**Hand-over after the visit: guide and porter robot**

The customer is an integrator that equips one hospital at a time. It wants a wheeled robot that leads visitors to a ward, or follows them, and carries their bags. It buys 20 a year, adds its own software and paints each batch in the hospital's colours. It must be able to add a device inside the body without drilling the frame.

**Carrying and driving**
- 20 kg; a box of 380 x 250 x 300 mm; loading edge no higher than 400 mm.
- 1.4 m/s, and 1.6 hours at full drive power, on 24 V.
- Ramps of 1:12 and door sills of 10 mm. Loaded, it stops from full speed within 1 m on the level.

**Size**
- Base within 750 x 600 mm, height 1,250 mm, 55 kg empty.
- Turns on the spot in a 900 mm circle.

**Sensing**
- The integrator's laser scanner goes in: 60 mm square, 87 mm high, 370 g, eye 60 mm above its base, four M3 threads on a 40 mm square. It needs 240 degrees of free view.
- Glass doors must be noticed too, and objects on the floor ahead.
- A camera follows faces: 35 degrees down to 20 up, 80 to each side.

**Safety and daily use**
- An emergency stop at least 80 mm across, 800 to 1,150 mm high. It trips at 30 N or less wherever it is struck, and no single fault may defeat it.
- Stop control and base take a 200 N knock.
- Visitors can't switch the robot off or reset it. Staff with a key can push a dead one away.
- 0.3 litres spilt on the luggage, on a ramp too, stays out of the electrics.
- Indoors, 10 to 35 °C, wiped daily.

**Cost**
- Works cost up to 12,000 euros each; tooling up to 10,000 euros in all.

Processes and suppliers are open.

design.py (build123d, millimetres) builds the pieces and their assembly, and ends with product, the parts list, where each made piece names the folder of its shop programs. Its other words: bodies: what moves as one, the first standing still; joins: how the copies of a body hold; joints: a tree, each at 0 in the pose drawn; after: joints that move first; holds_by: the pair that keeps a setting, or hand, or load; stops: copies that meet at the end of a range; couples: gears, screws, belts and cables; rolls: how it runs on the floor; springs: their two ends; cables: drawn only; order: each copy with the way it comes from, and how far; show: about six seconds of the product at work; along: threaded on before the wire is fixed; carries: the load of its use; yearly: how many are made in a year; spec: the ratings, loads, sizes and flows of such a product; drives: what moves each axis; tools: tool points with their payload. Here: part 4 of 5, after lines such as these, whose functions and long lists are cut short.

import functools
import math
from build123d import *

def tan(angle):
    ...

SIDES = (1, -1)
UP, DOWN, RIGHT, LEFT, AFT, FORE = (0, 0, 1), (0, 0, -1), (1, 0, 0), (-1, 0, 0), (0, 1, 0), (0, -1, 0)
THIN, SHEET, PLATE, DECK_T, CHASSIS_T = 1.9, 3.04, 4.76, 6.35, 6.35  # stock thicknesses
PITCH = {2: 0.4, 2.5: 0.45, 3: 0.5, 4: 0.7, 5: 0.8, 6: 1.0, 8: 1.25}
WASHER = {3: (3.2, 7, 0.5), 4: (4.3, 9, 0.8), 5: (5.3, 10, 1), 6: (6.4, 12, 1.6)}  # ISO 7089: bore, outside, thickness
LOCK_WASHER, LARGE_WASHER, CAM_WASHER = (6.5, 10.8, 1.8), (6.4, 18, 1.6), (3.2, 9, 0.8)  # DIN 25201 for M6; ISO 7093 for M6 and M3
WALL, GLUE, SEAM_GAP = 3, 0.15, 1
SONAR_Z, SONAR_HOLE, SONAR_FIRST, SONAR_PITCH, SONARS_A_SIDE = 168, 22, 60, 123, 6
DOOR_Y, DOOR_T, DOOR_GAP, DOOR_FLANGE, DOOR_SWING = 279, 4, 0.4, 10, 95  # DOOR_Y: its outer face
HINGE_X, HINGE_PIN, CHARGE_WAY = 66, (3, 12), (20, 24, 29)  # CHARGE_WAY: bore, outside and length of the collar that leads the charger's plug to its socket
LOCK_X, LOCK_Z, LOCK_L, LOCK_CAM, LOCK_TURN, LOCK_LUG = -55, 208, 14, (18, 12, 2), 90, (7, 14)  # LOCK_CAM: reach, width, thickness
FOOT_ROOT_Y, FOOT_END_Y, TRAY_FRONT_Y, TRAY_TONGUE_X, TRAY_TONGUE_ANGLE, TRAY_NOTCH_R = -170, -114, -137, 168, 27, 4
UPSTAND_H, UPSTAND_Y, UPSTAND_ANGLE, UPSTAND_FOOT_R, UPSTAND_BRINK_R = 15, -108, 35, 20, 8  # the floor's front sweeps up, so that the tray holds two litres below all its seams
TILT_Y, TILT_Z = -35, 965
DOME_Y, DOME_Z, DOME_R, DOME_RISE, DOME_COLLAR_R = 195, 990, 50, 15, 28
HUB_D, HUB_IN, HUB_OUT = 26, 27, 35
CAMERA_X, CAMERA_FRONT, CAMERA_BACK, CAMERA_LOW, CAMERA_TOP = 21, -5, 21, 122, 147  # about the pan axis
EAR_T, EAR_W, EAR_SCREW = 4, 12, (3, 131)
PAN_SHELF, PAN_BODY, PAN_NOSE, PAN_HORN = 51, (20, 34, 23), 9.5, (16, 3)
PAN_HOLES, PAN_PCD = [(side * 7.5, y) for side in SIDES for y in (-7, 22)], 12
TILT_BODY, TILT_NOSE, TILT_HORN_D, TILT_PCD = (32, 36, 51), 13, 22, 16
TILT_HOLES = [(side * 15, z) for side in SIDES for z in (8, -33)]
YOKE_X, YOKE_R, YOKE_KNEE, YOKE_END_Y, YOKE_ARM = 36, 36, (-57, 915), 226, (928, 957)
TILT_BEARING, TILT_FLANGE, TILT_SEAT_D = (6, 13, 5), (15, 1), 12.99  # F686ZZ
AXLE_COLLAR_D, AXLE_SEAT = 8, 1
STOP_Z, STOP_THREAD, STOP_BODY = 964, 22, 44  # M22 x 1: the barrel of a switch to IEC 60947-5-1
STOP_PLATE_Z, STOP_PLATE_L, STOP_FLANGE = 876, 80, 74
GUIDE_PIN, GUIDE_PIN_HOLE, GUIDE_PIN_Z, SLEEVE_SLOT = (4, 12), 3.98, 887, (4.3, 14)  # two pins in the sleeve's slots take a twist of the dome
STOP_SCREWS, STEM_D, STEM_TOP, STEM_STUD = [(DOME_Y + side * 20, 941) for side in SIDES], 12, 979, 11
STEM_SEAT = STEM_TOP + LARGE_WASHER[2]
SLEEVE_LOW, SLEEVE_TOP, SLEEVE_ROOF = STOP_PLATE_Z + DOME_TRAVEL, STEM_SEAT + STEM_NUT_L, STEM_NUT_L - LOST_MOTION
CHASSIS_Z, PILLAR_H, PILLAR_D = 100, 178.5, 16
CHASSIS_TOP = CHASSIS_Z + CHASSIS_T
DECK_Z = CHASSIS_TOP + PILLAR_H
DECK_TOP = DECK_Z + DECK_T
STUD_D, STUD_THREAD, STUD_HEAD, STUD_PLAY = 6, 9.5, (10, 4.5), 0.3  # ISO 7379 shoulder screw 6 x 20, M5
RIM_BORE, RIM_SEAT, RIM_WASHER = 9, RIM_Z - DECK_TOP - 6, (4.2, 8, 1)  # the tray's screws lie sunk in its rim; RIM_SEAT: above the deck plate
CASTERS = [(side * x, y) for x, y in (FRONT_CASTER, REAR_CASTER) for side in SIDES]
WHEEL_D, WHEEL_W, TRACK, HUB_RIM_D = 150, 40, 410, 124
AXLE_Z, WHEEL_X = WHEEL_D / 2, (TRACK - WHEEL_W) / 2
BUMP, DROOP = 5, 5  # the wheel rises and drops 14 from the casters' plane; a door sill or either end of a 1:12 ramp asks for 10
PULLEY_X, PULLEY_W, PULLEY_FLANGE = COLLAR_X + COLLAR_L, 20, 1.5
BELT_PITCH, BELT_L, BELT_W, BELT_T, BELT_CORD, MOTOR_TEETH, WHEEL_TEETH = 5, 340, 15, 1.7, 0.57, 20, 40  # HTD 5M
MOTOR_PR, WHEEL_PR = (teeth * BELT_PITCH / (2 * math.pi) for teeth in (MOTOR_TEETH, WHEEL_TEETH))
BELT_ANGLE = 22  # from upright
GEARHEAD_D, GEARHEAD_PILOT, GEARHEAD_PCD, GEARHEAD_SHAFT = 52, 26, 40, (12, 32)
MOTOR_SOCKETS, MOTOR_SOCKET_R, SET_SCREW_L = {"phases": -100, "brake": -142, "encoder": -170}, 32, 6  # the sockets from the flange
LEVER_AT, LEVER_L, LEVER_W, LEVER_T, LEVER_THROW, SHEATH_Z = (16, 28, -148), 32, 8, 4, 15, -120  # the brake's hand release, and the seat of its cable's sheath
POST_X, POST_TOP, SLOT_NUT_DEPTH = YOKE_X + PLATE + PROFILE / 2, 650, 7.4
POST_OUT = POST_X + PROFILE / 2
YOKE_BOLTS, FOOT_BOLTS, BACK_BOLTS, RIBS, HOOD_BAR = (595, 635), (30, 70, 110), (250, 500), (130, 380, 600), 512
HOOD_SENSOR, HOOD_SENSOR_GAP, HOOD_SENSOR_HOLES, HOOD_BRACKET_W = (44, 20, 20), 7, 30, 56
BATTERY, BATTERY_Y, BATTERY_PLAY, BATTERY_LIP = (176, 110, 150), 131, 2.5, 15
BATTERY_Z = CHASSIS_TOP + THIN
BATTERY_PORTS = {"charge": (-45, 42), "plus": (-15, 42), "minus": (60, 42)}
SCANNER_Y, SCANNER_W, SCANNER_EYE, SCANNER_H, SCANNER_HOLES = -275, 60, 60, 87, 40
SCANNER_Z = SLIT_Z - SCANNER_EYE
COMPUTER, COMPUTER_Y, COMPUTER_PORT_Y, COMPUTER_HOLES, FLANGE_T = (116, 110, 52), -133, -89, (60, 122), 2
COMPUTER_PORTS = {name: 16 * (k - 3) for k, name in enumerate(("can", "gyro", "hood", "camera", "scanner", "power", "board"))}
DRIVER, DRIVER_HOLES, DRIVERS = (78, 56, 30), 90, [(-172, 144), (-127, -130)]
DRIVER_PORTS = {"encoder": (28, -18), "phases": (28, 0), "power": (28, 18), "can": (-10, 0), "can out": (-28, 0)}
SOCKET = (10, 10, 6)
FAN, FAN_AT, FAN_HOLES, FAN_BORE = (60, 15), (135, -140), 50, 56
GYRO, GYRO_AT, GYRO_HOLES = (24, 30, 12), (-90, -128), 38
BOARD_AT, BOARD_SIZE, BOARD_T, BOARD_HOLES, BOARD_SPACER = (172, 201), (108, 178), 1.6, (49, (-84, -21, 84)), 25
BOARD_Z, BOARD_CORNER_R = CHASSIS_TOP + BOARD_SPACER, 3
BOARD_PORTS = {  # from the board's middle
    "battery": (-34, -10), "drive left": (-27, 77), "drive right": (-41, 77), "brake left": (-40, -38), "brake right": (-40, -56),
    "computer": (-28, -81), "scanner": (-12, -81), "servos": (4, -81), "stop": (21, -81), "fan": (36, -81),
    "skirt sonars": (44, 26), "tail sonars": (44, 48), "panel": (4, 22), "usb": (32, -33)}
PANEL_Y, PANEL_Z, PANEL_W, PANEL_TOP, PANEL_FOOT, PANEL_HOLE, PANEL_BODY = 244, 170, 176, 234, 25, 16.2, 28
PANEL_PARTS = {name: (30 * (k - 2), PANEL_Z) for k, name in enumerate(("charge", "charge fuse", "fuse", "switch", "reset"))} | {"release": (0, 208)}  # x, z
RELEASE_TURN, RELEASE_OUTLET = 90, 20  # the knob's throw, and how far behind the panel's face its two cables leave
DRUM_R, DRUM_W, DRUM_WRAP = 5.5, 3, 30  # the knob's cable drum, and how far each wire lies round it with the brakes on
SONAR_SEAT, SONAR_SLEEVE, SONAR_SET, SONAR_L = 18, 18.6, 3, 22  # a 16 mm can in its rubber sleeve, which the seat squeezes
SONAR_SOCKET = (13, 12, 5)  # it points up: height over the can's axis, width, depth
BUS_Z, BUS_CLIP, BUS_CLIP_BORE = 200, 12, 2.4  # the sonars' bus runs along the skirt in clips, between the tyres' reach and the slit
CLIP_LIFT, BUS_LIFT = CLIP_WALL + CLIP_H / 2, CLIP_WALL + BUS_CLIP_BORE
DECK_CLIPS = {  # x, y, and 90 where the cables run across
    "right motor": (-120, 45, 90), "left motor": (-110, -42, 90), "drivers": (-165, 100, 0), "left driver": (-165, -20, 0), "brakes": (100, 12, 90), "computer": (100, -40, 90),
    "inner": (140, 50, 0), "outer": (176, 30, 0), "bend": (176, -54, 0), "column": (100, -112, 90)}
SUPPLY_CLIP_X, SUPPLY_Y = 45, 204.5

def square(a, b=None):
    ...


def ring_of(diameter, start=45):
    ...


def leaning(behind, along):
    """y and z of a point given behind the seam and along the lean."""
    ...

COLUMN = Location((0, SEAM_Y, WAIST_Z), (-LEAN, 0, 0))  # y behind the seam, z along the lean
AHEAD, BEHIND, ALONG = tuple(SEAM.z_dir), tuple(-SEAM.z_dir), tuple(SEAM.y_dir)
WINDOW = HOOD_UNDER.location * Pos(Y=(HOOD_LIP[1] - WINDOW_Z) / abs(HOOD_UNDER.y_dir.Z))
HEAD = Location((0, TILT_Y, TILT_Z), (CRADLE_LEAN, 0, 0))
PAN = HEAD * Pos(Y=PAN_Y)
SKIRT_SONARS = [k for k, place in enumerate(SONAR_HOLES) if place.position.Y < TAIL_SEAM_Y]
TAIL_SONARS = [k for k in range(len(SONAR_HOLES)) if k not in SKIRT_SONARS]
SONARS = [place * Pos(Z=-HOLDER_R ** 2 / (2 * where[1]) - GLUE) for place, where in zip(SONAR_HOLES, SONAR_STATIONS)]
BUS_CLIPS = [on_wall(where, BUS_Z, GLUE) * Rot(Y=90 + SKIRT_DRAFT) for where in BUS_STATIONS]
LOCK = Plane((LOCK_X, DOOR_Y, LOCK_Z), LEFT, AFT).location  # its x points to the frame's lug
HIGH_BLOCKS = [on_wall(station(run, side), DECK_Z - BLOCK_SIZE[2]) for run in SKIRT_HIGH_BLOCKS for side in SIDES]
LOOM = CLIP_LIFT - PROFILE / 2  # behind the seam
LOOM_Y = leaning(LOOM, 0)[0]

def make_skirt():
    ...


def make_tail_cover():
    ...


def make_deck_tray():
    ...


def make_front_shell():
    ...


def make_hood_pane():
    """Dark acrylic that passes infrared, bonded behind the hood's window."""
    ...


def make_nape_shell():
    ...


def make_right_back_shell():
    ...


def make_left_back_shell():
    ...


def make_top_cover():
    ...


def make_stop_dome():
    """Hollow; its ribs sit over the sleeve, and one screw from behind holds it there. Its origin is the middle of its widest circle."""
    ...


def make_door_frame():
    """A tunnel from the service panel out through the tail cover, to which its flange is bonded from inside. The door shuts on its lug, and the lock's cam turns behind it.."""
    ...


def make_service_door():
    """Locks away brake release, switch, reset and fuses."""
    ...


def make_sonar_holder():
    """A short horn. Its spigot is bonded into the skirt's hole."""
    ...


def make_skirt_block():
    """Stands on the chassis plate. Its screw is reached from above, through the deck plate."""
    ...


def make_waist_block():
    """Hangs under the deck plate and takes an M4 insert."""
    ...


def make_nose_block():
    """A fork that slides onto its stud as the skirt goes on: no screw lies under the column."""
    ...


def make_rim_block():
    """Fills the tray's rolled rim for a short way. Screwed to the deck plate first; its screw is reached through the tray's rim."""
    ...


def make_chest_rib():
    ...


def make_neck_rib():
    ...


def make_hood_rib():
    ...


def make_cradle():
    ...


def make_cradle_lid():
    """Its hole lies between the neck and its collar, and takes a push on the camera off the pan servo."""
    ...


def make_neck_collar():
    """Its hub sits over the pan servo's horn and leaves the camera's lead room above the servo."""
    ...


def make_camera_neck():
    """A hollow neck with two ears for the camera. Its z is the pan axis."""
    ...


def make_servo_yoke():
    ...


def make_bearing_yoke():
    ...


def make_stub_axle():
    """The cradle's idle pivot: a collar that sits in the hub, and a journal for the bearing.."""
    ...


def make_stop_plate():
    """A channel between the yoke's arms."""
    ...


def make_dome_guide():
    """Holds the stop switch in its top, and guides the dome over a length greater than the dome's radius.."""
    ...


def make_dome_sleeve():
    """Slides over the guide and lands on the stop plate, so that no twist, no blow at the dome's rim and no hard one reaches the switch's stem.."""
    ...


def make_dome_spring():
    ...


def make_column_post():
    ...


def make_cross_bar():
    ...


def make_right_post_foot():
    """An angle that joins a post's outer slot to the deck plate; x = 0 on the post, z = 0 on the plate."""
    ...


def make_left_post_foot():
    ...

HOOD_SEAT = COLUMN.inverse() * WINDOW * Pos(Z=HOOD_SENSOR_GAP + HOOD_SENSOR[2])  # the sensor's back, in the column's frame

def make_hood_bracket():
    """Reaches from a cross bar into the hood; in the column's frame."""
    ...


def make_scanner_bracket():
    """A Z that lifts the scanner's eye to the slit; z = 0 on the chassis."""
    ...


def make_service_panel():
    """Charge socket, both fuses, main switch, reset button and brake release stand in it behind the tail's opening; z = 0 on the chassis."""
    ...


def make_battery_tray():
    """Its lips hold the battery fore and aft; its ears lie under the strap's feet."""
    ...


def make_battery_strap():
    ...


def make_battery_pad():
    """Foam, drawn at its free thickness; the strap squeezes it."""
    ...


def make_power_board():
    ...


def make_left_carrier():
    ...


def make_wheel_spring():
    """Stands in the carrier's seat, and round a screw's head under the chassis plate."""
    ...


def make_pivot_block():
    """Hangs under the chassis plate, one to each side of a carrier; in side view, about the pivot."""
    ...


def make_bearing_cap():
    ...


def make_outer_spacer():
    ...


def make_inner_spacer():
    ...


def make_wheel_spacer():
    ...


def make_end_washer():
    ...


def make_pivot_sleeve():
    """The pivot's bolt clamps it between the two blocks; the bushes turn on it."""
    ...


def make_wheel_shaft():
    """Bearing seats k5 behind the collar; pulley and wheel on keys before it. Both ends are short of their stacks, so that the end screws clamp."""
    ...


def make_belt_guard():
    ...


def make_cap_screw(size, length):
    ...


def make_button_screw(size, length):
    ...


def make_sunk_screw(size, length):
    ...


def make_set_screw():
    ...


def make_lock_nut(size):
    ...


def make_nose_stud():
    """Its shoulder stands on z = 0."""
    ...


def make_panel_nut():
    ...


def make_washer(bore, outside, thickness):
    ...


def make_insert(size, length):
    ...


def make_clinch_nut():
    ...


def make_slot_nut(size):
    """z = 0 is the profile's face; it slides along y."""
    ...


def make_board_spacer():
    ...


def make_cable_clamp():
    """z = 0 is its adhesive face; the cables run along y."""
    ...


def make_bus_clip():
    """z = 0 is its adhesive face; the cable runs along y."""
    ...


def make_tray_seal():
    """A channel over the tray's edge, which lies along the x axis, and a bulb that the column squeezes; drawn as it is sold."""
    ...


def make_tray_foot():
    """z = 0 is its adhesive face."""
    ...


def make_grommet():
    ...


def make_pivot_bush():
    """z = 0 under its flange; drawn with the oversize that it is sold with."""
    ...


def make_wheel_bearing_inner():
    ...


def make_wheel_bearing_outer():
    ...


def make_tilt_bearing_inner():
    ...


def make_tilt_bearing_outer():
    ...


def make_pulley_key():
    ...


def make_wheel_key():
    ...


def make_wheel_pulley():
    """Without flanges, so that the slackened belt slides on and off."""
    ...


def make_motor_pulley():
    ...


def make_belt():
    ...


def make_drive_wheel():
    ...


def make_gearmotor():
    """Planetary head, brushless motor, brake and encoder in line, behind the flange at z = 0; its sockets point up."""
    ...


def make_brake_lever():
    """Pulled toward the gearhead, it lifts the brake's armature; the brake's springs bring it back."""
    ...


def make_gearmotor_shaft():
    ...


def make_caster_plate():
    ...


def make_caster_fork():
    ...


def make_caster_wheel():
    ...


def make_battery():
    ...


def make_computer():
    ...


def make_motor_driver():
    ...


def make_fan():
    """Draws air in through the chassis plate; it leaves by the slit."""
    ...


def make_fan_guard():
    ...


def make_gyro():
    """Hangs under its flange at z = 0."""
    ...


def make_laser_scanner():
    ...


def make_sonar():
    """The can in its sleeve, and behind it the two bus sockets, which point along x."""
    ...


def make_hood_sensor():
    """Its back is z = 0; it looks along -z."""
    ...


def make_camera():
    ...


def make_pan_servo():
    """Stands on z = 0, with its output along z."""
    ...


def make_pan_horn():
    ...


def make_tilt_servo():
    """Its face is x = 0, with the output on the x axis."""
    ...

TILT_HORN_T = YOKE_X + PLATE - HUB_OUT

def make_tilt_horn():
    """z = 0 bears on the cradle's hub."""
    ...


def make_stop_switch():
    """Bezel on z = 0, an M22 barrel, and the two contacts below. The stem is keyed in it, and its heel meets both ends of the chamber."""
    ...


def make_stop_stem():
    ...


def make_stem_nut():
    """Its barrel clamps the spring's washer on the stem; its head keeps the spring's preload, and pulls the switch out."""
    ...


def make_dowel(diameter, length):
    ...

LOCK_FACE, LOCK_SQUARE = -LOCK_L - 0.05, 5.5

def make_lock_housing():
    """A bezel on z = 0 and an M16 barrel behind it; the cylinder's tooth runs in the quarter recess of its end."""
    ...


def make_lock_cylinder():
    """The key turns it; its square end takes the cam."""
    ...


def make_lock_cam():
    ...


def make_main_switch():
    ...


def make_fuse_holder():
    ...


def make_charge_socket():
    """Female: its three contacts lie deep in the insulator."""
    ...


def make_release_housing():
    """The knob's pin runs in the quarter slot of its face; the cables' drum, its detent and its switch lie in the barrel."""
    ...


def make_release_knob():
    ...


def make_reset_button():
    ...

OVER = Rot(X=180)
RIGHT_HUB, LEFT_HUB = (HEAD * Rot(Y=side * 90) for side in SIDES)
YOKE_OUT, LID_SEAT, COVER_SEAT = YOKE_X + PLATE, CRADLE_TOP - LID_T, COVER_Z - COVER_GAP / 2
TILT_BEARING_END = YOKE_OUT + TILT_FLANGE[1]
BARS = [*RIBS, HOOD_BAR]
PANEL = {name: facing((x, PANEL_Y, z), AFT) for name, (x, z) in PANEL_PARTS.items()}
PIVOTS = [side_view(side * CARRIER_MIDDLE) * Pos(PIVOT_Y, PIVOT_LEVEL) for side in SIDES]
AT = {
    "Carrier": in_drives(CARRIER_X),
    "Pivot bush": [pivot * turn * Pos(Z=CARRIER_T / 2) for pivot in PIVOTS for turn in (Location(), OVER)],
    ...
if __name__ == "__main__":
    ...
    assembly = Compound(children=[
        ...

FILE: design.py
        AT["Carrier"][1] * make_left_carrier(),  # Left carrier-1
        *[place * make_pivot_bush() for place in AT["Pivot bush"]],  # Pivot bush
        *[place * make_pivot_sleeve() for place in AT["Pivot sleeve"]],  # Pivot sleeve
        *[place * make_pivot_block() for place in AT["Pivot block"]],  # Pivot block
        *[place * make_cap_screw(8, 80) for place in AT["Pivot bolt"]],  # Pivot bolt
        *[place * make_lock_nut(8) for place in AT["Pivot nut"]],  # Pivot nut
        *[place * make_cap_screw(6, 16) for place in AT["Pivot screw"]],  # Pivot screw
        *[place * make_wheel_spring() for place in AT["Wheel spring"]],  # Wheel spring
        *[place * make_cap_screw(8, 10) for place in AT["Spring peg"]],  # Spring peg
        *[place * make_wheel_bearing_outer() for place in AT["Wheel bearing"]],  # Wheel bearing outer
        *[place * make_wheel_bearing_inner() for place in AT["Wheel bearing"]],  # Wheel bearing inner
        *[place * make_outer_spacer() for place in AT["Bearing spacer"]],  # Outer spacer
        *[place * make_inner_spacer() for place in AT["Bearing spacer"]],  # Inner spacer
        *[place * make_bearing_cap() for place in AT["Bearing cap"]],  # Bearing cap
        *[place * make_cap_screw(4, 12) for place in AT["Cap screw"]],  # Cap screw
        *[place * make_wheel_shaft() for place in AT["Wheel shaft"]],  # Wheel shaft
        *[place * make_end_washer() for place in AT["End washer"]],  # End washer
        *[place * make_washer(*LOCK_WASHER) for place in AT["Lock washer"]],  # Lock washer
        *[place * make_cap_screw(6, 16) for place in AT["Shaft screw"]],  # Shaft screw
        *[place * make_cap_screw(6, 16) for place in AT["Wheel screw"]],  # Wheel screw
        *[place * make_pulley_key() for place in AT["Pulley key"]],  # Pulley key
        *[place * make_wheel_key() for place in AT["Wheel key"]],  # Wheel key
        *[place * make_wheel_pulley() for place in AT["Wheel pulley"]],  # Wheel pulley
        *[place * make_wheel_spacer() for place in AT["Wheel spacer"]],  # Wheel spacer
        *[place * make_drive_wheel() for place in AT["Drive wheel"]],  # Drive wheel
        *[place * make_gearmotor() for place in AT["Gearmotor"]],  # Gearmotor
        *[place * make_gearmotor_shaft() for place in AT["Gearmotor"]],  # Gearmotor shaft
        *[place * make_brake_lever() for place in AT["Gearmotor"]],  # Brake lever
        *[place * make_washer(*WASHER[5]) for place in AT["Motor washer"]],  # Motor washer
        *[place * make_button_screw(5, 16) for place in AT["Motor screw"]],  # Motor screw
        *[place * make_motor_pulley() for place in AT["Motor pulley"]],  # Motor pulley
        *[place * make_set_screw() for place in AT["Set screw"]],  # Set screw
        *[place * make_belt() for place in AT["Belt"]],  # Belt
        *[place * make_belt_guard() for place in AT["Belt guard"]],  # Belt guard
        *[place * make_cap_screw(4, 12) for place in AT["Guard screw"]],  # Guard screw
        *[place * make_caster_plate() for place in AT["Caster"]],  # Caster plate
        *[place * make_caster_fork() for place in AT["Caster"]],  # Caster fork
        *[place * make_caster_wheel() for place in AT["Caster wheel"]],  # Caster wheel
        *[place * make_button_screw(6, 8) for place in AT["Caster screw"]],  # Caster screw
        Pos(0, BATTERY_Y, CHASSIS_TOP) * make_battery_tray(),  # Battery tray-1
        Pos(0, BATTERY_Y, BATTERY_Z) * make_battery(),  # Battery-1
        Pos(0, BATTERY_Y, BATTERY_Z + BATTERY[2]) * make_battery_pad(),  # Battery pad-1
        Pos(0, BATTERY_Y, BATTERY_Z) * make_battery_strap(),  # Battery strap-1
        *[place * make_washer(*WASHER[5]) for place in AT["Strap washer"]],  # Strap washer
        *[place * make_cap_screw(5, 10) for place in AT["Strap screw"]],  # Strap screw
        Pos(0, COMPUTER_Y, CHASSIS_TOP) * make_computer(),  # Computer-1
        *[place * make_motor_driver() for place in AT["Motor driver"]],  # Motor driver
        *[place * make_cap_screw(4, 8) for place in AT["Unit screw"]],  # Unit screw
        Pos(*FAN_AT, CHASSIS_TOP) * make_fan(),  # Fan-1
        Pos(*FAN_AT, CHASSIS_TOP + FAN[1]) * make_fan_guard(),  # Fan guard-1
        *[place * make_cap_screw(4, 25) for place in AT["Fan screw"]],  # Fan screw
        Pos(*BOARD_AT, BOARD_Z) * make_power_board(),  # Power board-1
        *[place * make_board_spacer() for place in AT["Board spacer"]],  # Board spacer
        *[place * make_cap_screw(3, 35) for place in AT["Board screw"]],  # Board screw
        Pos(Z=CHASSIS_TOP) * make_scanner_bracket(),  # Scanner bracket-1
        Pos(0, SCANNER_Y, SCANNER_Z) * make_laser_scanner(),  # Laser scanner-1
        *[place * make_button_screw(3, 8) for place in AT["Scanner screw"]],  # Scanner screw
        Pos(Z=CHASSIS_TOP) * make_service_panel(),  # Service panel-1
        *[place * make_cap_screw(5, 10) for place in AT["Bracket screw"]],  # Bracket screw
        PANEL["charge"] * make_charge_socket(),  # Charge socket-1
        PANEL["charge fuse"] * make_fuse_holder(),  # Charge fuse holder-1
        PANEL["fuse"] * make_fuse_holder(),  # Fuse holder-1
        PANEL["switch"] * make_main_switch(),  # Main switch-1
        PANEL["reset"] * make_reset_button(),  # Reset button-1
        PANEL["release"] * make_release_housing(),  # Release housing-1
        PANEL["release"] * make_release_knob(),  # Release knob-1
        *[place * make_panel_nut() for place in AT["Panel nut"]],  # Panel nut
        Pos(0, LOOM_Y, DECK_Z) * make_grommet(),  # Grommet-1
        *[place * make_cable_clamp() for place in AT["Deck clamp"]],  # Deck clamp
        *[place * make_cable_clamp() for place in AT["Chassis clamp"]],  # Chassis clamp
        *[place * make_cable_clamp() for place in AT["Tail clamp"]],  # Tail clamp
        *[place * make_cable_clamp() for place in AT["Column clamp"]],  # Column clamp
        Pos(*GYRO_AT, DECK_Z) * make_gyro(),  # Gyro-1
        *[place * make_button_screw(3, 8) for place in AT["Gyro screw"]],  # Gyro screw
        *[place * make_column_post() for place in AT["Column post"]],  # Column post
        *[place * make_cross_bar() for place in AT["Cross bar"]],  # Cross bar
        *[place * make_slot_nut(6) for place in AT["Bar nut"]],  # Bar nut
        *[place * make_button_screw(6, 12) for place in AT["Bar screw"]],  # Bar screw
        Pos(POST_OUT, 0, DECK_TOP) * make_right_post_foot(),  # Right post foot-1
        Pos(-POST_OUT, 0, DECK_TOP) * make_left_post_foot(),  # Left post foot-1
        *[place * make_slot_nut(6) for place in AT["Foot nut"]],  # Foot nut
        *[place * make_button_screw(6, 10) for place in AT["Foot bolt"]],  # Foot bolt
        *[place * make_cap_screw(5, 10) for place in AT["Foot screw"]],  # Foot screw
        *[place * make_slot_nut(4) for place in AT["Back nut"]],  # Back nut
        COLUMN * make_hood_bracket(),  # Hood bracket-1
        *[place * make_clinch_nut() for place in AT["Hood nut"]],  # Hood nut
        *[place * make_cap_screw(4, 10) for place in AT["Hood screw"]],  # Hood screw
        COLUMN * HOOD_SEAT * make_hood_sensor(),  # Hood sensor-1
        *[place * make_button_screw(3, 6) for place in AT["Hood sensor screw"]],  # Hood sensor screw
        Pos(YOKE_X) * make_servo_yoke(),  # Servo yoke-1
        Pos(-YOKE_OUT) * make_bearing_yoke(),  # Bearing yoke-1
        *[place * make_washer(*LARGE_WASHER) for place in AT["Yoke washer"]],  # Yoke washer
        *[place * make_cap_screw(6, 45) for place in AT["Yoke bolt"]],  # Yoke bolt
        *[place * make_lock_nut(6) for place in AT["Yoke nut"]],  # Yoke nut
        Pos(YOKE_OUT, TILT_Y, TILT_Z) * make_tilt_servo(),  # Tilt servo-1
        RIGHT_HUB * Pos(Z=HUB_OUT) * make_tilt_horn(),  # Tilt horn-1
        *[place * make_sunk_screw(2.5, 10) for place in AT["Tilt servo screw"]],  # Tilt servo screw
        HEAD * make_cradle(),  # Cradle-1
        *[place * make_cap_screw(2.5, 12) for place in AT["Horn screw"]],  # Horn screw
        *[place * make_insert(3, 6) for place in AT["Axle insert"]],  # Axle insert
        LEFT_HUB * Pos(Z=HUB_OUT - AXLE_SEAT) * make_stub_axle(),  # Stub axle-1
        LEFT_HUB * Pos(Z=TILT_BEARING_END - TILT_BEARING[2]) * make_tilt_bearing_outer(),  # Tilt bearing outer-1
        LEFT_HUB * Pos(Z=TILT_BEARING_END - TILT_BEARING[2]) * make_tilt_bearing_inner(),  # Tilt bearing inner-1
        LEFT_HUB * Pos(Z=TILT_BEARING_END) * make_washer(*WASHER[3]),  # Axle washer-1
        *[place * make_cap_screw(3, 16) for place in AT["Axle screw"]],  # Axle screw
        PAN * Pos(Z=PAN_SHELF) * make_pan_servo(),  # Pan servo-1
        PAN * Pos(Z=PAN_SHELF + PAN_BODY[2]) * make_pan_horn(),  # Pan horn-1
        *[place * make_cap_screw(2.5, 8) for place in AT["Pan servo screw"]],  # Pan servo screw
        HEAD * make_cradle_lid(),  # Cradle lid-1
        *[place * make_insert(3, 6) for place in AT["Lid insert"]],  # Lid insert
        *[place * make_sunk_screw(3, 8) for place in AT["Lid screw"]],  # Lid screw
        PAN * make_neck_collar(),  # Neck collar-1
        PAN * make_camera_neck(),  # Camera neck-1
        *[place * make_cap_screw(2, 20) for place in AT["Neck screw"]],  # Neck screw
        PAN * make_camera(),  # Camera-1
        *[place * make_button_screw(3, 8) for place in AT["Camera screw"]],  # Camera screw
        Pos(0, DOME_Y, STOP_PLATE_Z) * make_stop_plate(),  # Stop plate-1
        *[place * make_clinch_nut() for place in AT["Stop plate nut"]],  # Stop plate nut
        *[place * make_cap_screw(4, 10) for place in AT["Stop plate screw"]],  # Stop plate screw
        Pos(0, DOME_Y, STOP_PLATE_Z) * make_dome_guide(),  # Dome guide-1
        *[place * make_button_screw(4, 12) for place in AT["Guide screw"]],  # Guide screw
        *[place * make_dowel(*GUIDE_PIN) for place in AT["Guide pin"]],  # Guide pin
        Pos(0, DOME_Y, STOP_Z) * make_stop_switch(),  # Stop switch-1
        Pos(0, DOME_Y, STOP_Z) * make_stop_stem(),  # Stop stem-1
        Pos(0, DOME_Y, STEM_TOP) * make_washer(*LARGE_WASHER),  # Stem washer-1
        Pos(0, DOME_Y, STEM_SEAT) * make_dome_spring(),  # Dome spring-1
        Pos(0, DOME_Y, STEM_SEAT) * make_stem_nut(),  # Stem nut-1
        Pos(0, DOME_Y, SLEEVE_LOW) * make_dome_sleeve(),  # Dome sleeve-1
        Pos(0, DOME_Y, DOME_Z) * make_stop_dome(),  # Stop dome-1
        *[place * make_cap_screw(3, 16) for place in AT["Dome screw"]],  # Dome screw
        Pos() * make_skirt(),  # Skirt-1
        Pos() * make_tail_cover(),  # Tail cover-1
        Pos() * make_door_frame(),  # Door frame-1
        Pos() * make_service_door(),  # Service door-1
        *[place * make_dowel(*HINGE_PIN) for place in AT["Hinge pin"]],  # Hinge pin
        LOCK * make_lock_housing(),  # Lock housing-1
        LOCK * make_lock_cylinder(),  # Lock cylinder-1
        LOCK * make_lock_cam(),  # Lock cam-1
        LOCK * Pos(Z=LOCK_FACE - LOCK_CAM[2]) * OVER * make_washer(*CAM_WASHER),  # Cam washer-1
        LOCK * Pos(Z=LOCK_FACE - LOCK_CAM[2] - CAM_WASHER[2]) * OVER * make_cap_screw(3, 8),  # Cam screw-1
        LOCK * Pos(Z=-DOOR_T) * OVER * make_panel_nut(),  # Lock nut-1
        *[place * make_sonar_holder() for place in AT["Sonar"]],  # Sonar holder
        *[place * make_sonar() for place in AT["Sonar"]],  # Sonar
        *[place * make_bus_clip() for place in AT["Bus clip"]],  # Bus clip
        *[place * make_skirt_block() for place in AT["Skirt block"]],  # Skirt block
        *[place * make_cap_screw(4, 12) for place in AT["Hem screw"]],  # Hem screw
        *[place * make_waist_block() for place in AT["Waist block"]],  # Waist block
        *[place * make_insert(4, 8) for place in AT["Skirt insert"]],  # Skirt insert
        *[place * make_sunk_screw(4, 16) for place in AT["Waist screw"]],  # Waist screw
        *[place * make_nose_block() for place in AT["Nose block"]],  # Nose block
        *[place * make_nose_stud() for place in AT["Nose stud"]],  # Nose stud
        Pos() * make_deck_tray(),  # Deck tray-1
        Pos(0, TRAY_FRONT_Y, DECK_TOP + UPSTAND_H + WALL / 2) * make_tray_seal(),  # Tray seal-1
        *[place * make_tray_foot() for place in AT["Tray foot"]],  # Tray foot
        *[place * make_rim_block() for place in AT["Rim block"]],  # Rim block
        *[place * make_washer(*RIM_WASHER) for place in AT["Rim washer"]],  # Rim washer
        *[place * make_cap_screw(4, 30) for place in AT["Rim screw"]],  # Rim screw
        Pos() * make_front_shell(),  # Front shell-1
        WINDOW * Pos(Z=WALL + GLUE) * make_hood_pane(),  # Hood pane-1
        COLUMN * Pos(Z=RIBS[0]) * make_chest_rib(),  # Chest rib-1
        COLUMN * Pos(Z=RIBS[1]) * make_neck_rib(),  # Neck rib-1
        COLUMN * Pos(Z=RIBS[2]) * make_hood_rib(),  # Hood rib-1
        *[place * make_insert(4, 8) for place in AT["Rib insert"]],  # Rib insert
        *[place * make_cap_screw(4, 12) for place in AT["Rib screw"]],  # Rib screw
        Pos() * make_nape_shell(),  # Nape shell-1
        Pos() * make_right_back_shell(),  # Right back shell-1
        Pos() * make_left_back_shell(),  # Left back shell-1
        *[place * make_washer(*WASHER[4]) for place in AT["Back washer"]],  # Back washer
        *[place * make_cap_screw(4, 12) for place in AT["Back screw"]],  # Back screw
        Pos() * make_top_cover(),  # Top cover-1
        *[place * make_insert(4, 8) for place in AT["Cover insert"]],  # Cover insert
        *[place * make_cap_screw(4, 12) for place in AT["Chin screw"]],  # Chin screw
        *[place * make_cap_screw(4, 8) for place in AT["Well screw"]],  # Well screw
    ])


# ================================================================ the product
def copies(name, *numbers):
    return [f"{name}-{n}" for n in numbers or range(1, len(AT[name]) + 1)]


def half(name, k, places=None):
    """The copies of a piece in the right (0) or the left (1) drive."""
    count = len(AT[places or name]) // 2
    return copies(name, *range(k * count + 1, (k + 1) * count + 1))


def xyz(vector):
    return [round(value, 4) for value in Vector(vector)]


def spot(place, x=0, y=0, z=0):
    return xyz((place * Pos(x, y, z)).position)


def z_of(place, sense=1):
    return xyz(place.z_axis.direction * sense)


def put(names, way, travel=60):
    return {"put": [names] if isinstance(names, str) else names, "from": xyz(way), "travel": travel}


def fit(name, numbers=None, travel=25, sense=1, places=None):
    """Steps that bring copies in along their own z; those that point the same way go in together."""
    ways = {}
    for n in numbers or range(1, len(AT[places or name]) + 1):
        ways.setdefault(tuple(z_of(AT[places or name][n - 1], sense)), []).append(f"{name}-{n}")
    return [put(names, way, travel) for way, names in ways.items()]


def group(name, first, *steps):
    return {"group": name, "steps": [{"put": [first]}, *steps]}


def made(material, finish, folder, **more):
    return {"folder": folder, "material": material, "finish": finish, **more}


def unit(name, finish, material, grams, threads=()):
    return {"bought": name, "finish": finish, "material": material, "grams": grams, **({"threads": list(threads)} if threads else {})}


def thread(size, start, way, depth, male=False, pitch=None):
    return {"male": male, "d": size, "pitch": pitch or PITCH[size], "from": xyz(start), "to": xyz(Vector(start) + Vector(way) * depth)}


ABS, NYLON, ALLOY, SHEET_ALLOY, STEEL = "ABS", "PA12", "aluminium 6061-T6", "aluminium 5052-H32", "mild steel S235"
WHITE, BLACK, ANODISED, ZINC = "#f1f0ea paint", "black paint", "black anodised aluminium", "zinc steel"
MADE = {
    (ABS, WHITE): ["Skirt", "Tail cover", "Deck tray", "Front shell"],
    (NYLON, WHITE): ["Nape shell", "Right back shell", "Left back shell", "Top cover", "Cradle", "Door frame", "Service door"],
    (NYLON, BLACK): ["Camera neck", "Sonar holder"],
    (NYLON, "#d42a18 paint"): ["Stop dome"],
    (NYLON, "grey plastic"): ["Neck collar", "Skirt block", "Waist block", "Nose block", "Rim block", "Chest rib", "Neck rib", "Hood rib", "Belt guard"],
    ("acrylic", "black plastic"): ["Hood pane"],
    (STEEL, BLACK): ["Chassis plate"],
    (ALLOY, ANODISED): ["Deck plate", "Pillar", "Servo yoke", "Bearing yoke", "Dome guide"],
    (ALLOY, BLACK): ["Cradle lid"],
    (ALLOY, "aluminium"): ["Right carrier", "Left carrier", "Pivot block", "Bearing cap", "Cross bar", "Outer spacer", "Wheel spacer"],
    ("aluminium 6063-T6", ANODISED): ["Column post"],
    (SHEET_ALLOY, ANODISED): ["Scanner bracket", "Hood bracket"],
    (STEEL, ZINC): ["Right post foot", "Left post foot", "Battery tray", "Battery strap", "Service panel", "Stop plate"],
    ("stainless steel 303", "stainless steel"): ["Pivot sleeve", "Stub axle", "Inner spacer", "End washer"],
    ("steel C45", "blackened steel"): ["Wheel shaft"],
    ("spring steel", ZINC): ["Wheel spring", "Dome spring"],
    ("acetal (POM)", "black plastic"): ["Dome sleeve"],
    ("rubber NBR", "black rubber"): ["Buffer"],
    ("foam", "black foam"): ["Battery pad"],
    ("FR4", "green plastic"): ["Power board"],
}
STANDARD = {  # every screw without a lock nut or lock washer, and the nut on the stop switch's stem, goes in with thread locker that suits plastics
    "ISO4762 M8x80": ["Pivot bolt"], "ISO7040 M8": ["Pivot nut"], "ISO4762 M8x10": ["Spring peg"], "ISO2338 4x12": ["Guide pin"], "ISO2338 3x12": ["Hinge pin"],
    "ISO4762 M6x20": ["Chassis screw"], "ISO10642 M6x20": ["Deck screw"], "ISO4762 M6x16": ["Shaft screw", "Wheel screw", "Pivot screw"],
    "ISO4762 M6x45": ["Yoke bolt"], "ISO7380 M6x12": ["Bar screw"], "ISO7380 M6x10": ["Foot bolt"], "ISO7380 M6x8": ["Caster screw"], "ISO7040 M6": ["Yoke nut"],
    "ISO7380 M5x16": ["Motor screw"], "ISO4762 M5x10": ["Strap screw", "Bracket screw", "Foot screw"], "ISO7089 M5": ["Motor washer", "Strap washer"],
    "ISO4762 M4x30": ["Rim screw"], "ISO4762 M4x25": ["Fan screw"], "ISO10642 M4x16": ["Waist screw"], "ISO7380 M4x12": ["Guide screw"], "ISO4762 M4x12": ["Hem screw", "Cap screw", "Guard screw", "Rib screw", "Chin screw", "Back screw"],
    "ISO4762 M4x10": ["Hood screw", "Stop plate screw"], "ISO4762 M4x8": ["Unit screw", "Well screw"], "ISO4026 M4x6": ["Set screw"], "ISO7089 M4": ["Back washer"],
    "CLINCH M4": ["Hood nut", "Stop plate nut"], "INSERT M4x8": ["Skirt insert", "Rib insert", "Cover insert"], "INSERT M3x6": ["Axle insert", "Lid insert"],
    "ISO4762 M3x35": ["Board screw"], "ISO4762 M3x8": ["Cam screw"], "ISO4762 M3x16": ["Axle screw", "Dome screw"], "ISO7380 M3x8": ["Scanner screw", "Gyro screw", "Camera screw"], "ISO7380 M3x6": ["Hood sensor screw"],
    "ISO10642 M3x8": ["Lid screw"], "ISO7089 M3": ["Axle washer"], "ISO10642 M2.5x10": ["Tilt servo screw"], "ISO4762 M2.5x12": ["Horn screw"],
    "ISO4762 M2.5x8": ["Pan servo screw"], "ISO4762 M2x20": ["Neck screw"], "FOOT 16x15": ["Tray foot"], "BEARING 6002": ["Wheel bearing outer", "Wheel bearing inner"],
}
GEARMOTOR = "brushless gear motor 24 V 120 W, 52 mm, 10:1, 360 rpm, with spring brake 0.4 N m, hand release lever and 500-line encoder"
RELEASE = "quarter-turn control 16 mm for two Bowden cables, 9 mm pull, with detent and 1 NC contact 24 V 2 A"
CASTER, TILT_BEARING_NAME = "plate swivel caster 75 mm, urethane tread, 60 kg", "flanged ball bearing F686ZZ 6x13x5"
TILT_SERVO, PAN_SERVO = "bus servo 12 V 1 N m, 200:1, absolute encoder", "small bus servo 12 V 0.3 N m, absolute encoder"
STOP_SWITCH = "emergency stop switch 22 mm, 20 N, stroke 4.5, latching within 4, pull to release, 2 NC contacts 24 V 3 A"
CAM_LOCK = "keyed cam lock M16 x 14, quarter turn"
PANEL_THREAD = [thread(16, (0, 0, 0), DOWN, 10, True, 1)]
SLOT_NUT = {size: unit(f"slot nut M{size} for 8 mm slot, with spring ball", ZINC, "steel", 10, [thread(size, (0, 0, -0.6), DOWN, SLOT_NUT_DEPTH - 0.6)]) for size in (4, 6)}
CLAMP = unit("adhesive cable clamp, hinged, for bundles to 24 x 6.5", "white plastic", "PA6", 2)
PANEL_NUT = unit("panel nut M16x1", "steel", "brass", 3, [thread(16, (0, 0, 0), UP, 3, pitch=1)])
WIDE_WASHER = unit("large washer ISO 7093 M6, 6.4x18x1.6", ZINC, "steel", 3)
UNITS = {
    "Gearmotor": unit(GEARMOTOR, "black paint", "steel", 1950, [thread(5, (x, y, 0), DOWN, 10) for x, y in ring_of(GEARHEAD_PCD, 45 - BELT_ANGLE)]),
    "Gearmotor shaft": unit(GEARMOTOR, "steel", "steel", 60),
    "Brake lever": unit(GEARMOTOR, ZINC, "steel", 9),
    "Motor pulley": unit("timing pulley HTD 5M, 20 teeth, 15 wide, two flanges, bore 12 with keyway", "aluminium", "aluminium", 35, [thread(4, (0, MOTOR_PR - BELT_CORD, PULLEY_W / 2), FORE, 7.5)]),
    "Wheel pulley": unit("timing pulley HTD 5M, 40 teeth, 15 wide, no flanges, bore 15 with keyway", "aluminium", "aluminium", 160),
    "Belt": unit("toothed belt HTD 340-5M-15", "black rubber", "rubber", 20),
    "Pulley key": unit("parallel key DIN 6885 A 5x5x16", "steel", "steel", 3),
    "Wheel key": unit("parallel key DIN 6885 A 5x5x32", "steel", "steel", 6),
    "Drive wheel": unit("drive wheel 150 x 40, urethane tyre on aluminium, bore 15 with keyway", "black rubber", "aluminium", 950),
    "Pivot bush": unit("polymer plain bush 16x18x17 with flange 24x1", "grey plastic", "acetal (POM)", 2),
    "Caster plate": unit(CASTER, ZINC, "steel", 150),
    "Caster fork": unit(CASTER, ZINC, "steel", 190),
    "Caster wheel": unit(CASTER, "dark grey plastic", "TPU", 110),
    "Battery": unit("LiFePO4 battery pack 24 V 20 Ah, 40 A, with protection board, thermistor and charge port", "dark blue plastic", "ABS", 5000),
    "Computer": unit("fanless box computer 12 V 25 W, with wireless LAN, CAN and USB", "dark grey paint", "aluminium", 1100),
    "Motor driver": unit("brushless motor driver 24 V, 10 A, 20 A peak, CAN, encoder input", "dark grey paint", "aluminium", 220),
    "Fan": unit("fan 60 x 15, 12 V 1.5 W", "black plastic", "PBT-GF30", 45),
    "Fan guard": unit("finger guard for a 60 mm fan", "black plastic", "ABS", 5),
    "Gyro": unit("gyro and accelerometer module, USB 5 V 0.3 W", "black plastic", "ABS", 20),
    "Laser scanner": unit("laser range scanner 270 degrees 30 m, 12 V 8 W", "black plastic", "PC", 370, [thread(3, (x, y, 0), UP, 6) for x, y in square(SCANNER_HOLES)]),
    "Sonar": unit("ultrasonic sensor 16 mm in rubber sleeve, right-angle sockets, RS-485, 12 V 0.2 W", "black rubber", "rubber", 14),
    "Hood sensor": unit("infrared depth sensor, USB 5 V 1.5 W", "black plastic", "ABS", 35, [thread(3, (side * HOOD_SENSOR_HOLES / 2, 0, 0), DOWN, 5) for side in SIDES]),
    "Camera": unit("wide-angle camera, USB 5 V 1.5 W", "black plastic", "ABS", 60, [thread(3, (side * CAMERA_X, *EAR_SCREW), (-side, 0, 0), 6) for side in SIDES]),
    "Tilt servo": unit(TILT_SERVO, "black plastic", "PA6-GF30", 70, [thread(2.5, (0, y, z), RIGHT, 6) for y, z in TILT_HOLES]),
    "Tilt horn": unit(TILT_SERVO, "aluminium", "aluminium", 7, [thread(2.5, (x, y, 0), UP, TILT_HORN_T - 0.3) for x, y in ring_of(TILT_PCD)]),
    "Pan servo": unit(PAN_SERVO, "black plastic", "PA6-GF30", 21, [thread(2.5, (x, y, 0), UP, 6) for x, y in PAN_HOLES]),
    "Pan horn": unit(PAN_SERVO, "aluminium", "aluminium", 2, [thread(2, (x, y, PAN_HORN[1]), DOWN, PAN_HORN[1] - 0.2) for x, y in ring_of(PAN_PCD)]),
    "Tilt bearing outer": unit(TILT_BEARING_NAME, "steel", "steel", 2),
    "Tilt bearing inner": unit(TILT_BEARING_NAME, "steel", "steel", 1),
    "Stop switch": unit(STOP_SWITCH, "black plastic", "PA6", 40, [thread(STOP_THREAD, (0, 0, 0), DOWN, 12, True, 1)]),
    "Stop stem": unit(STOP_SWITCH, "black plastic", "PA6", 6, [thread(6, (0, 0, STEM_TOP - STOP_Z), UP, STEM_STUD, True)]),
    "Stem nut": unit("sleeve nut M6, barrel 9 x 14, flat head 15 with hexagon socket", ZINC, "steel", 7, [thread(6, (0, 0, 0), UP, STEM_STUD)]),
    "Lock housing": unit(CAM_LOCK, "chrome", "zinc", 18, PANEL_THREAD),
    "Lock cylinder": unit(CAM_LOCK, "chrome", "zinc", 6, [thread(3, (0, 0, LOCK_FACE - LOCK_CAM[2] + 0.2), UP, 8)]),
    "Lock cam": unit("flat cam 18 with square hole, for a cam lock", ZINC, "steel", 4),
    "Cam washer": unit("large washer ISO 7093 M3, 3.2x9x0.8", ZINC, "steel", 0.3),
    "Main switch": unit("panel rotary switch 16 mm, 32 V DC 20 A", "black plastic", "PA6", 25, PANEL_THREAD),
    "Fuse holder": unit("panel fuse holder 16 mm with fuse 20 A 32 V", "black plastic", "PA6", 18, PANEL_THREAD),
    "Charge fuse holder": unit("panel fuse holder 16 mm with fuse 8 A 32 V", "black plastic", "PA6", 18, PANEL_THREAD),
    "Charge socket": unit("panel socket 16 mm, 3 female contacts, touch-proof, 50 V 10 A, keyed", "black plastic", "PA6", 14, PANEL_THREAD),
    "Release housing": unit(RELEASE, "steel", "zinc", 35, PANEL_THREAD),
    "Release knob": unit(RELEASE, "yellow plastic", "PA6", 6),
    "Reset button": unit("panel push button 16 mm, 1 NO contact 24 V 2 A", "blue plastic", "PA6", 12, PANEL_THREAD),
    "Panel nut": PANEL_NUT, "Lock nut": PANEL_NUT,

    "Board spacer": unit("nylon spacer 3.2x6x25", "white plastic", "PA6", 0.6),
    "Nose stud": unit("shoulder screw ISO 7379 6x20, M5", "blackened steel", "steel", 8, [thread(5, (0, 0, 0), DOWN, STUD_THREAD, True)]),
    "Lock washer": unit("wedge lock washer pair M6, DIN 25201", ZINC, "steel", 1),
    "Yoke washer": WIDE_WASHER, "Stem washer": WIDE_WASHER,
    "Grommet": unit("open rubber grommet, bore 32, for a 40 hole in 6.4 plate", "black rubber", "rubber", 8),
    "Rim washer": unit("nylon sealing washer M4, 4.2x8x1", "white plastic", "PA6", 0.05),
    "Tray seal": unit("edge seal for 3 mm sheet with a 6 mm sponge bulb, self-adhesive, 334 long", "grey rubber", "rubber EPDM", 12),
    "Bus clip": unit("adhesive cable clip, hinged, for a 2 mm cable", "black plastic", "PA6", 0.5),
    "Deck clamp": CLAMP, "Chassis clamp": CLAMP, "Tail clamp": CLAMP, "Column clamp": CLAMP,
    "Bar nut": SLOT_NUT[6], "Foot nut": SLOT_NUT[6], "Back nut": SLOT_NUT[4],
}
PIECES = {name: made(material, finish, name.lower().replace(" ", "_")) for (material, finish), names in MADE.items() for name in names}
PIECES |= {name: {"bought": standard} for standard, names in STANDARD.items() for name in names} | UNITS
for shell in ("Skirt", "Tail cover"):
    PIECES[shell]["inside"] = BLACK

HANDS = ("right", "left")
CORNERS = [f"{end} {hand} caster" for end in ("front", "rear") for hand in HANDS]
CARRIERS = [f"{hand.capitalize()} carrier-1" for hand in HANDS]
RIB_NAMES = ["Chest rib-1", "Neck rib-1", "Hood rib-1"]


def drive_bodies(k):
    hand = HANDS[k]
    on_carrier = ["Pivot bush", "Bearing cap", "Cap screw", "Gearmotor", "Motor washer", "Motor screw", "Belt", "Belt guard", "Guard screw"]
    on_shaft = ["Wheel shaft", "End washer", "Lock washer", "Shaft screw", "Wheel screw", "Pulley key", "Wheel key", "Wheel pulley", "Wheel spacer", "Drive wheel"]
    return {
        f"{hand} carrier": [CARRIERS[k], f"Outer spacer-{k + 1}", *[copy for name in on_carrier for copy in half(name, k)], *half("Wheel bearing outer", k, "Wheel bearing")],
        f"{hand} wheel": [copy for name in on_shaft for copy in half(name, k)] + half("Wheel bearing inner", k, "Wheel bearing") + [f"Inner spacer-{k + 1}"],
        f"{hand} motor": [f"{name}-{k + 1}" for name in ("Gearmotor shaft", "Motor pulley", "Set screw")],
        f"{hand} brake lever": [f"Brake lever-{k + 1}"]}


def drive_joints(k):
    hand, side = HANDS[k], SIDES[k]
    return [
        {"name": f"{hand} suspension", "type": "hinge", "on": "frame", "moves": f"{hand} carrier", "at": spot(PIVOTS[k]), "axis": RIGHT, "range": [-BUMP, DROOP]},
        {"name": f"{hand} brake lever", "type": "hinge", "on": f"{hand} carrier", "moves": f"{hand} brake lever", "at": spot(AT["Gearmotor"][k], *LEVER_AT), "axis": (0, side, 0), "range": [0, LEVER_THROW]},
        {"name": f"{hand} wheel", "type": "hinge", "on": f"{hand} carrier", "moves": f"{hand} wheel", "at": [side * TRACK / 2, 0, AXLE_Z], "axis": RIGHT},
        {"name": f"{hand} motor", "type": "hinge", "on": f"{hand} carrier", "moves": f"{hand} motor", "at": spot(AT["Motor pulley"][k]), "axis": RIGHT}]


def drive_steps(k):
    """One drive unit, built on the bench; it goes in from the side, and a clamp holds it up against its spring while its blocks are screwed on."""
    n, outward, inward = k + 1, (SIDES[k], 0, 0), (-SIDES[k], 0, 0)
    rings = [[f"Wheel bearing {ring}-{2 * k + m}" for ring in ("outer", "inner")] for m in (1, 2)]
    return [
        group(f"{HANDS[k]} drive", CARRIERS[k], *fit("Pivot bush", (2 * k + 1, 2 * k + 2), 20),
              put(rings[1], inward), put(f"Outer spacer-{n}", inward), put(f"Inner spacer-{n}", inward), put(rings[0], inward),
              put(f"Bearing cap-{n}", inward), put(half("Cap screw", k), inward), put(f"Wheel shaft-{n}", outward),
              *[put(f"{washer} washer-{2 * k + 1}", inward) for washer in ("End", "Lock")], put(f"Shaft screw-{n}", inward),
              put([f"{name}-{n}" for name in ("Gearmotor", "Gearmotor shaft", "Brake lever")], inward, 80), put(half("Motor washer", k), outward), put(half("Motor screw", k), outward),
              put(f"Motor pulley-{n}", outward), put(f"Set screw-{n}", UP, 15), put(f"Pulley key-{n}", UP, 10), put(f"Wheel pulley-{n}", outward, 80),
              {"put": [f"Belt-{n}"], "in_place": "threaded"},  # hooked over the small pulley, slid onto the large one, then tensioned
              put(f"Belt guard-{n}", outward, 80), put(half("Guard screw", k), outward),
              put(f"Wheel spacer-{n}", outward), put(f"Wheel key-{n}", UP, 10), put(f"Drive wheel-{n}", outward),
              *[put(f"{washer} washer-{2 * k + 2}", outward) for washer in ("End", "Lock")], put(f"Wheel screw-{n}", outward),
              put(f"Pivot sleeve-{n}", outward), put(f"Pivot block-{2 * k + 1}", RIGHT), put(f"Pivot block-{2 * k + 2}", LEFT), *fit("Pivot bolt", [n], 90), *fit("Pivot nut", [n]),
              *fit("Wheel spring", [n])),
        {"put": [f"@{HANDS[k]} drive"], "path": [[0, 0, -12], [SIDES[k] * 320, 0, 0]]}, put(half("Pivot screw", k), DOWN)]


def sonar_steps(sonars):
    """The holders are bonded into their shell's holes on the bench."""
    return [*fit("Sonar holder", [k + 1 for k in sonars], 10, -1, "Sonar"), *fit("Sonar", [k + 1 for k in sonars], 20, -1)]


def post_nuts(k):
    """The slot nuts slide in from a post's top, the lowest first."""
    nuts = [(along, f"Bar nut-{2 * m + k + 1}") for m, along in enumerate(BARS)] + [(along, f"Back nut-{2 * m + k + 1}") for m, along in enumerate(BACK_BOLTS)]
    nuts += [(along, f"Foot nut-{len(FOOT_BOLTS) * k + m + 1}") for m, along in enumerate(FOOT_BOLTS)]
    return [put(name, ALONG, POST_TOP + 20 - along) for along, name in sorted(nuts)]


NECK_WAY = z_of(HEAD)
ORDER = [
    {"put": ["Chassis plate-1"]}, put(copies("Buffer"), DOWN), *fit("Spring peg"), put(copies("Pillar"), UP), *fit("Chassis screw"), *drive_steps(0), *drive_steps(1),
    *[put([f"Caster {part}-{n}" for part in ("plate", "fork", "wheel")], DOWN) for n in range(1, len(CASTERS) + 1)],
    {"put": copies("Caster screw"), "path": [[0, 0, -25], [0, 15, 0], [0, 0, -CHASSIS_Z]]},  # past the casters' axles
    put(copies("Skirt block"), UP), *fit("Hem screw"), *fit("Nose stud", [1]),
    put(copies("Chassis clamp"), UP), put("Battery tray-1", UP), put("Battery-1", UP), group("strap", "Battery strap-1", put("Battery pad-1", DOWN)), put("@strap", UP, 170), *fit("Strap washer"), *fit("Strap screw"),
    put(["Computer-1", *copies("Motor driver"), "Fan-1"], UP), *fit("Unit screw"), put("Fan guard-1", UP), *fit("Fan screw"),
    put(copies("Board spacer"), UP), put("Power board-1", UP), *fit("Board screw"),
    group("scanner", "Scanner bracket-1", put("Laser scanner-1", UP), *fit("Scanner screw")), put("@scanner", UP),
    group("panel", "Service panel-1", put(["Charge socket-1", "Charge fuse holder-1", "Fuse holder-1", "Main switch-1", "Reset button-1"], AFT),
          put(["Release housing-1", "Release knob-1"], AFT), *fit("Panel nut", travel=35)), put("@panel", UP),
    *fit("Bracket screw"),
    *[group(f"waist block {n}", f"Waist block-{n}", *fit("Skirt insert", [n])) for n in range(1, len(HIGH_BLOCKS) + 1)],
    group("deck", "Deck plate-1", put("Gyro-1", DOWN), *fit("Gyro screw"), put(copies("Deck clamp"), DOWN), put("Grommet-1", UP, 15), *fit("Nose stud", [2]),
          *[put(f"@waist block {n}", DOWN) for n in range(1, len(HIGH_BLOCKS) + 1)], *fit("Waist screw")), put("@deck", UP), *fit("Deck screw"),
    group("cradle", "Cradle-1", *fit("Lid insert"), *fit("Axle insert"), put(["Pan servo-1", "Pan horn-1"], NECK_WAY), *fit("Pan servo screw", travel=12),
          put("Neck collar-1", NECK_WAY), put("Cradle lid-1", NECK_WAY), *fit("Lid screw"), put("Camera neck-1", NECK_WAY), *fit("Neck screw", travel=40), put("Camera-1", NECK_WAY), *fit("Camera screw")),
    group("guide", "Dome guide-1", *fit("Guide pin")),
    group("stop", "Stop plate-1", *fit("Stop plate nut", travel=5), put("@guide", UP), *fit("Guide screw"), put(["Stop switch-1", "Stop stem-1"], UP)),
    group("head", "Servo yoke-1", put(["Tilt servo-1", "Tilt horn-1"], RIGHT), *fit("Tilt servo screw"), put("@cradle", LEFT), *fit("Horn screw", travel=80),
          put("Stub axle-1", LEFT), put("@stop", LEFT), put("Bearing yoke-1", LEFT), *fit("Stop plate screw"),
          put(["Tilt bearing outer-1", "Tilt bearing inner-1"], LEFT), put("Axle washer-1", LEFT), *fit("Axle screw")),
    group("hood sensor", "Hood bracket-1", *fit("Hood nut", travel=5), put("Hood sensor-1", z_of(WINDOW, -1)), *fit("Hood sensor screw", travel=10)),
    *[group(f"{hand} post", f"Column post-{k + 1}", *post_nuts(k), put(f"{hand.capitalize()} post foot-1", (SIDES[k], 0, 0)), put(half("Foot bolt", k), (SIDES[k], 0, 0)))
      for k, hand in enumerate(HANDS)],
    put("@right post", UP), put("@left post", UP), *fit("Foot screw"), put(copies("Cross bar"), AHEAD), *fit("Bar screw"), put(copies("Column clamp"), BEHIND),
    put("@hood sensor", AHEAD), *fit("Hood screw"),
    put("@head", ALONG, 120), *fit("Yoke washer"), *fit("Yoke bolt", travel=60), *[{"put": half("Yoke nut", k), "path": [[-side * 12, 0, 0], xyz(Vector(BEHIND) * 250)]} for k, side in enumerate(SIDES)],  # from behind, below the stop plate
    *[group(rib.lower()[:-2], rib, *fit("Rib insert", [2 * k + 1, 2 * k + 2])) for k, rib in enumerate(RIB_NAMES)],
    *[put("@" + rib.lower()[:-2], AHEAD) for rib in RIB_NAMES], *fit("Rib screw"),
    group("front", "Front shell-1", put("Hood pane-1", z_of(WINDOW), 10)), put("@front", AHEAD, 200),
    group("back", "Right back shell-1", put("Left back shell-1", LEFT), put("Nape shell-1", UP)), put("@back", AFT, 250), *fit("Back washer", travel=40), *fit("Back screw", travel=40),
    group("cover", "Top cover-1", *fit("Cover insert")), put("@cover", UP, 120), *fit("Chin screw", travel=80), *fit("Well screw", travel=110),
    put("Stem washer-1", UP), put("Dome spring-1", UP), put("Dome sleeve-1", UP, 120), put("Stem nut-1", UP), put("Stop dome-1", UP), *fit("Dome screw", travel=40),
    put(copies("Nose block"), FORE, 30), group("skirt", "Skirt-1", *sonar_steps(SKIRT_SONARS), *fit("Bus clip")), put("@skirt", FORE, 550),
    group("door", "Service door-1", put(["Lock housing-1", "Lock cylinder-1"], AFT), put("Lock nut-1", FORE)),
    group("hatch", "Door frame-1", put("@door", AFT), *fit("Hinge pin"), *[put(name, FORE) for name in ("Lock cam-1", "Cam washer-1", "Cam screw-1")]),
    group("tail", "Tail cover-1", put("@hatch", FORE), *sonar_steps(TAIL_SONARS), *fit("Tail clamp")), put("@tail", AFT, 200),
    put(copies("Rim block"), UP), *fit("Rim washer"), *fit("Rim screw", travel=40), group("tray", "Deck tray-1", put("Tray seal-1", FORE), put(copies("Tray foot"), DOWN)),
    {"put": ["@tray"], "path": [[0, 0, 30], [0, 20, 30]]},  # the sonars' two leads are plugged in through the deck's window before the tray closes it
]


def run(body, d, *corners):
    """A cable's way on one body: straight from corner to corner, bent at 3.3 diameters."""
    points = [Vector(corner) for corner in corners]
    ways = [(b - a).normalized() for a, b in zip(points, points[1:])]
    way_points = [(points[0], ways[0])]
    for corner, before, after in zip(points[1:], ways, ways[1:]):
        reach = 3.3 * d * tan(before.get_angle(after) / 2)
        way_points += [(corner - before * reach, before), (corner + after * reach, after)]
    return [[body, xyz(point), xyz(way)] for point, way in way_points + [(points[-1], ways[-1])]]


def cable(d, *corners, finish="black rubber", before=(), after=()):
    return {"d": d, "finish": finish, "through": [*before, *run("frame", d, *corners), *after]}


def rise(port, z):
    """A plug, and the corner above it."""
    return [port, (port[0], port[1], z)]


def drop(port, z):
    return rise(port, z)[::-1]


def board(name, aside=0):
    return BOARD_AT[0] + BOARD_PORTS[name][0] + aside, BOARD_AT[1] + BOARD_PORTS[name][1], BOARD_Z + BOARD_T


def driver(k, name):
    return DRIVERS[k][0] + DRIVER_PORTS[name][0], DRIVERS[k][1] + DRIVER_PORTS[name][1], CHASSIS_TOP + DRIVER[2] + SOCKET[2]


def computer(name):
    return COMPUTER_PORTS[name], COMPUTER_PORT_Y, CHASSIS_TOP + COMPUTER[2] + SOCKET[2]


def battery(name, aside=0):
    return BATTERY_PORTS[name][0] + aside, BATTERY_Y + BATTERY_PORTS[name][1], BATTERY_Z + BATTERY[2] + SOCKET[2]


def panel(name, up=0, aside=0, reach=19):
    """A terminal behind the service panel, and the corner before it."""
    x, z = PANEL_PARTS[name]
    return [(x + aside, PANEL_Y - PANEL_BODY - y, z + up) for y in (0, reach)]


def under_deck(*spots):
    return [(x, y, UNDER_DECK) for x, y in spots]


def lane(clamp, aside):
    """The x or y along which a cable passes a clamp under the deck."""
    x, y, across = DECK_CLIPS[clamp]
    return (y if across else x) + aside


def motor_lead(k, name, d, x, y, turn_x, *corners):
    """Hangs in a free bow from the swinging motor up to the deck, runs across through a clamp and turns off."""
    plug = [f"{HANDS[k]} carrier", spot(AT["Gearmotor"][k], 0, MOTOR_SOCKET_R, MOTOR_SOCKETS[name]), UP]
    return cable(d, *under_deck((x, y), (turn_x, y)), *corners, before=[plug])


def aft_lead(k, name, d, x, y, turn_x, port):
    return motor_lead(k, name, d, x, y, turn_x, *under_deck((turn_x, port[1] - 18)), *drop(port, UNDER_DECK))


def to_left_driver(name, x, over_x, z):
    """From under the deck down to a socket, behind the scanner's field."""
    port = driver(1, name)
    return [*under_deck((x, -76)), (over_x, port[1], z), *drop(port, z)]


def sheath(k):
    """From the release's barrel round the battery to its seat on the brake."""
    side, (x, y, _), motor, z = SIDES[k], LEVER_AT, AT["Gearmotor"][k], PANEL_PARTS["release"][1]
    inward, behind, seat = z_of(motor, -1), PANEL_Y - RELEASE_OUTLET, spot(motor, x, y + LEVER_L, SHEATH_Z)
    on_motor = [[f"{HANDS[k]} carrier", spot(motor, x, y + LEVER_L, along), inward] for along in (SHEATH_Z + 45, SHEATH_Z)]
    return cable(4, (side * 7.5, behind, z), (side * 80, behind, z), (side * BOWDEN_X, behind - 28, z), (side * BOWDEN_X, seat[1] + 45, z), after=on_motor)


def release_wire(k):
    """From the knob's drum through the sheath to the brake's lever."""
    (x, y, z), motor, way = LEVER_AT, AT["Gearmotor"][k], sheath(k)["through"]
    nipple = Pos(spot(PANEL["release"], z=-RELEASE_OUTLET)) * Rot(Y=DRUM_WRAP + 180 * k)
    drum = ["release knob", spot(nipple, DRUM_R), z_of(nipple)]
    return {"d": 1.2, "finish": "steel", "through": [drum, *way, [f"{HANDS[k]} brake lever", spot(motor, x, y + LEVER_L, z + LEVER_W / 2), way[-1][2]]]}


def supply(k, aside, *corners):
    """From the board down to the chassis, and across behind the battery."""
    low, y = CHASSIS_TOP + CLIP_LIFT, SUPPLY_Y + aside
    return cable(5, *rise(board(f"drive {HANDS[k]}"), 175), (103 + aside * 1.5, 240, 175 - aside * 2), (103 + aside * 1.5, y, 136), (78, y, low), (-72, y, low), *corners, finish=RED)


def forward(name, aside, turn_x):
    """From the board's front edge along the right side, and across ahead of the wheel."""
    x, y = lane("outer", aside), lane("column", -aside - 3)
    return [*rise(board(name), UNDER_DECK), *under_deck((x, 70), (x, y), (turn_x, y))]


def climb(x, z, along):
    """Up through the grommet and the clamps on the cross bars."""
    return [(x, LOOM_Y, z), (x, *leaning(LOOM, 0)), (x, *leaning(LOOM, along))]


def sonar_back(k, toward):
    """One of a sensor's two sockets, and the corner above it."""
    height, width, depth = SONAR_SOCKET
    side = math.copysign(width / 4, (SONARS[k].inverse() * Pos(toward)).position.Y)
    return [spot(SONARS[k], up, side, depth / 2 - SONAR_L) for up in (height, BUS_Z - SONAR_Z)]


def through_clip(start, end):
    """The corners before and behind the skirt's clip that lies between two points."""
    clip = min(BUS_CLIPS, key=lambda place: (place.position - (start + end) / 2).length)
    return sorted((spot(clip, 0, side * BUS_CLIP, BUS_LIFT) for side in SIDES), key=lambda corner: (Vector(corner) - start).length)


def sonar_link(a, b):
    """From one sensor to the next: on the skirt through a clip, across the tail in two clamps above the service opening."""
    start, end = SONARS[a].position, SONARS[b].position
    held = through_clip(start, end) if a in SKIRT_SONARS else []
    if b == TAIL_CHAIN[2]:
        right, left = ([spot(clamp, 0, side * along, CLIP_LIFT) for along in (20, -85)] for clamp, side in zip(AT["Tail clamp"], SIDES))
        held = right + left[::-1]
    return cable(2, *sonar_back(a, end), *held, *sonar_back(b, start)[::-1])


def sonar_lead(port, first, x, y):
    """From the board to a shell's first sensor, in a loop that lets its plug come up through the deck's window; on the skirt a clip keeps the loop from the wheel."""
    top, foot = 265, Vector(x, y, BUS_Z)
    held = through_clip(foot, SONARS[first].position) if first in SKIRT_SONARS else []
    return cable(2, *rise(board(port), top), (x, y, top), foot, *held, *sonar_back(first, foot)[::-1])


def in_cradle(d, *corners):
    return run("cradle", d, *[spot(HEAD, *corner) for corner in corners])


UNDER_DECK, UNDER_GROMMET, OVER_COMPUTER, BOWDEN_X = DECK_Z - CLIP_LIFT, 260, 200, 108
SKIRT_CHAIN = sorted(SKIRT_SONARS, key=lambda k: -SONARS[k].position.X)
TAIL_CHAIN = sorted(TAIL_SONARS, key=lambda k: -SONARS[k].position.X)
PAN_PLUG_Z, UNDER_STOP = PAN_SHELF + PAN_BODY[2] / 2, STOP_PLATE_Z - SHEET - 4.5
SCANNER_PLUG_Y, TILT_PLUG_Z = SCANNER_Y + SCANNER_W / 2 + 6, TILT_Z + TILT_NOSE - TILT_BODY[2]
HOOD_PLUG = [spot(COLUMN * HOOD_SEAT, side, 0, -HOOD_SENSOR[2] / 2) for side in (-HOOD_SENSOR[0] / 2 - 16, -HOOD_SENSOR[0] / 2)]
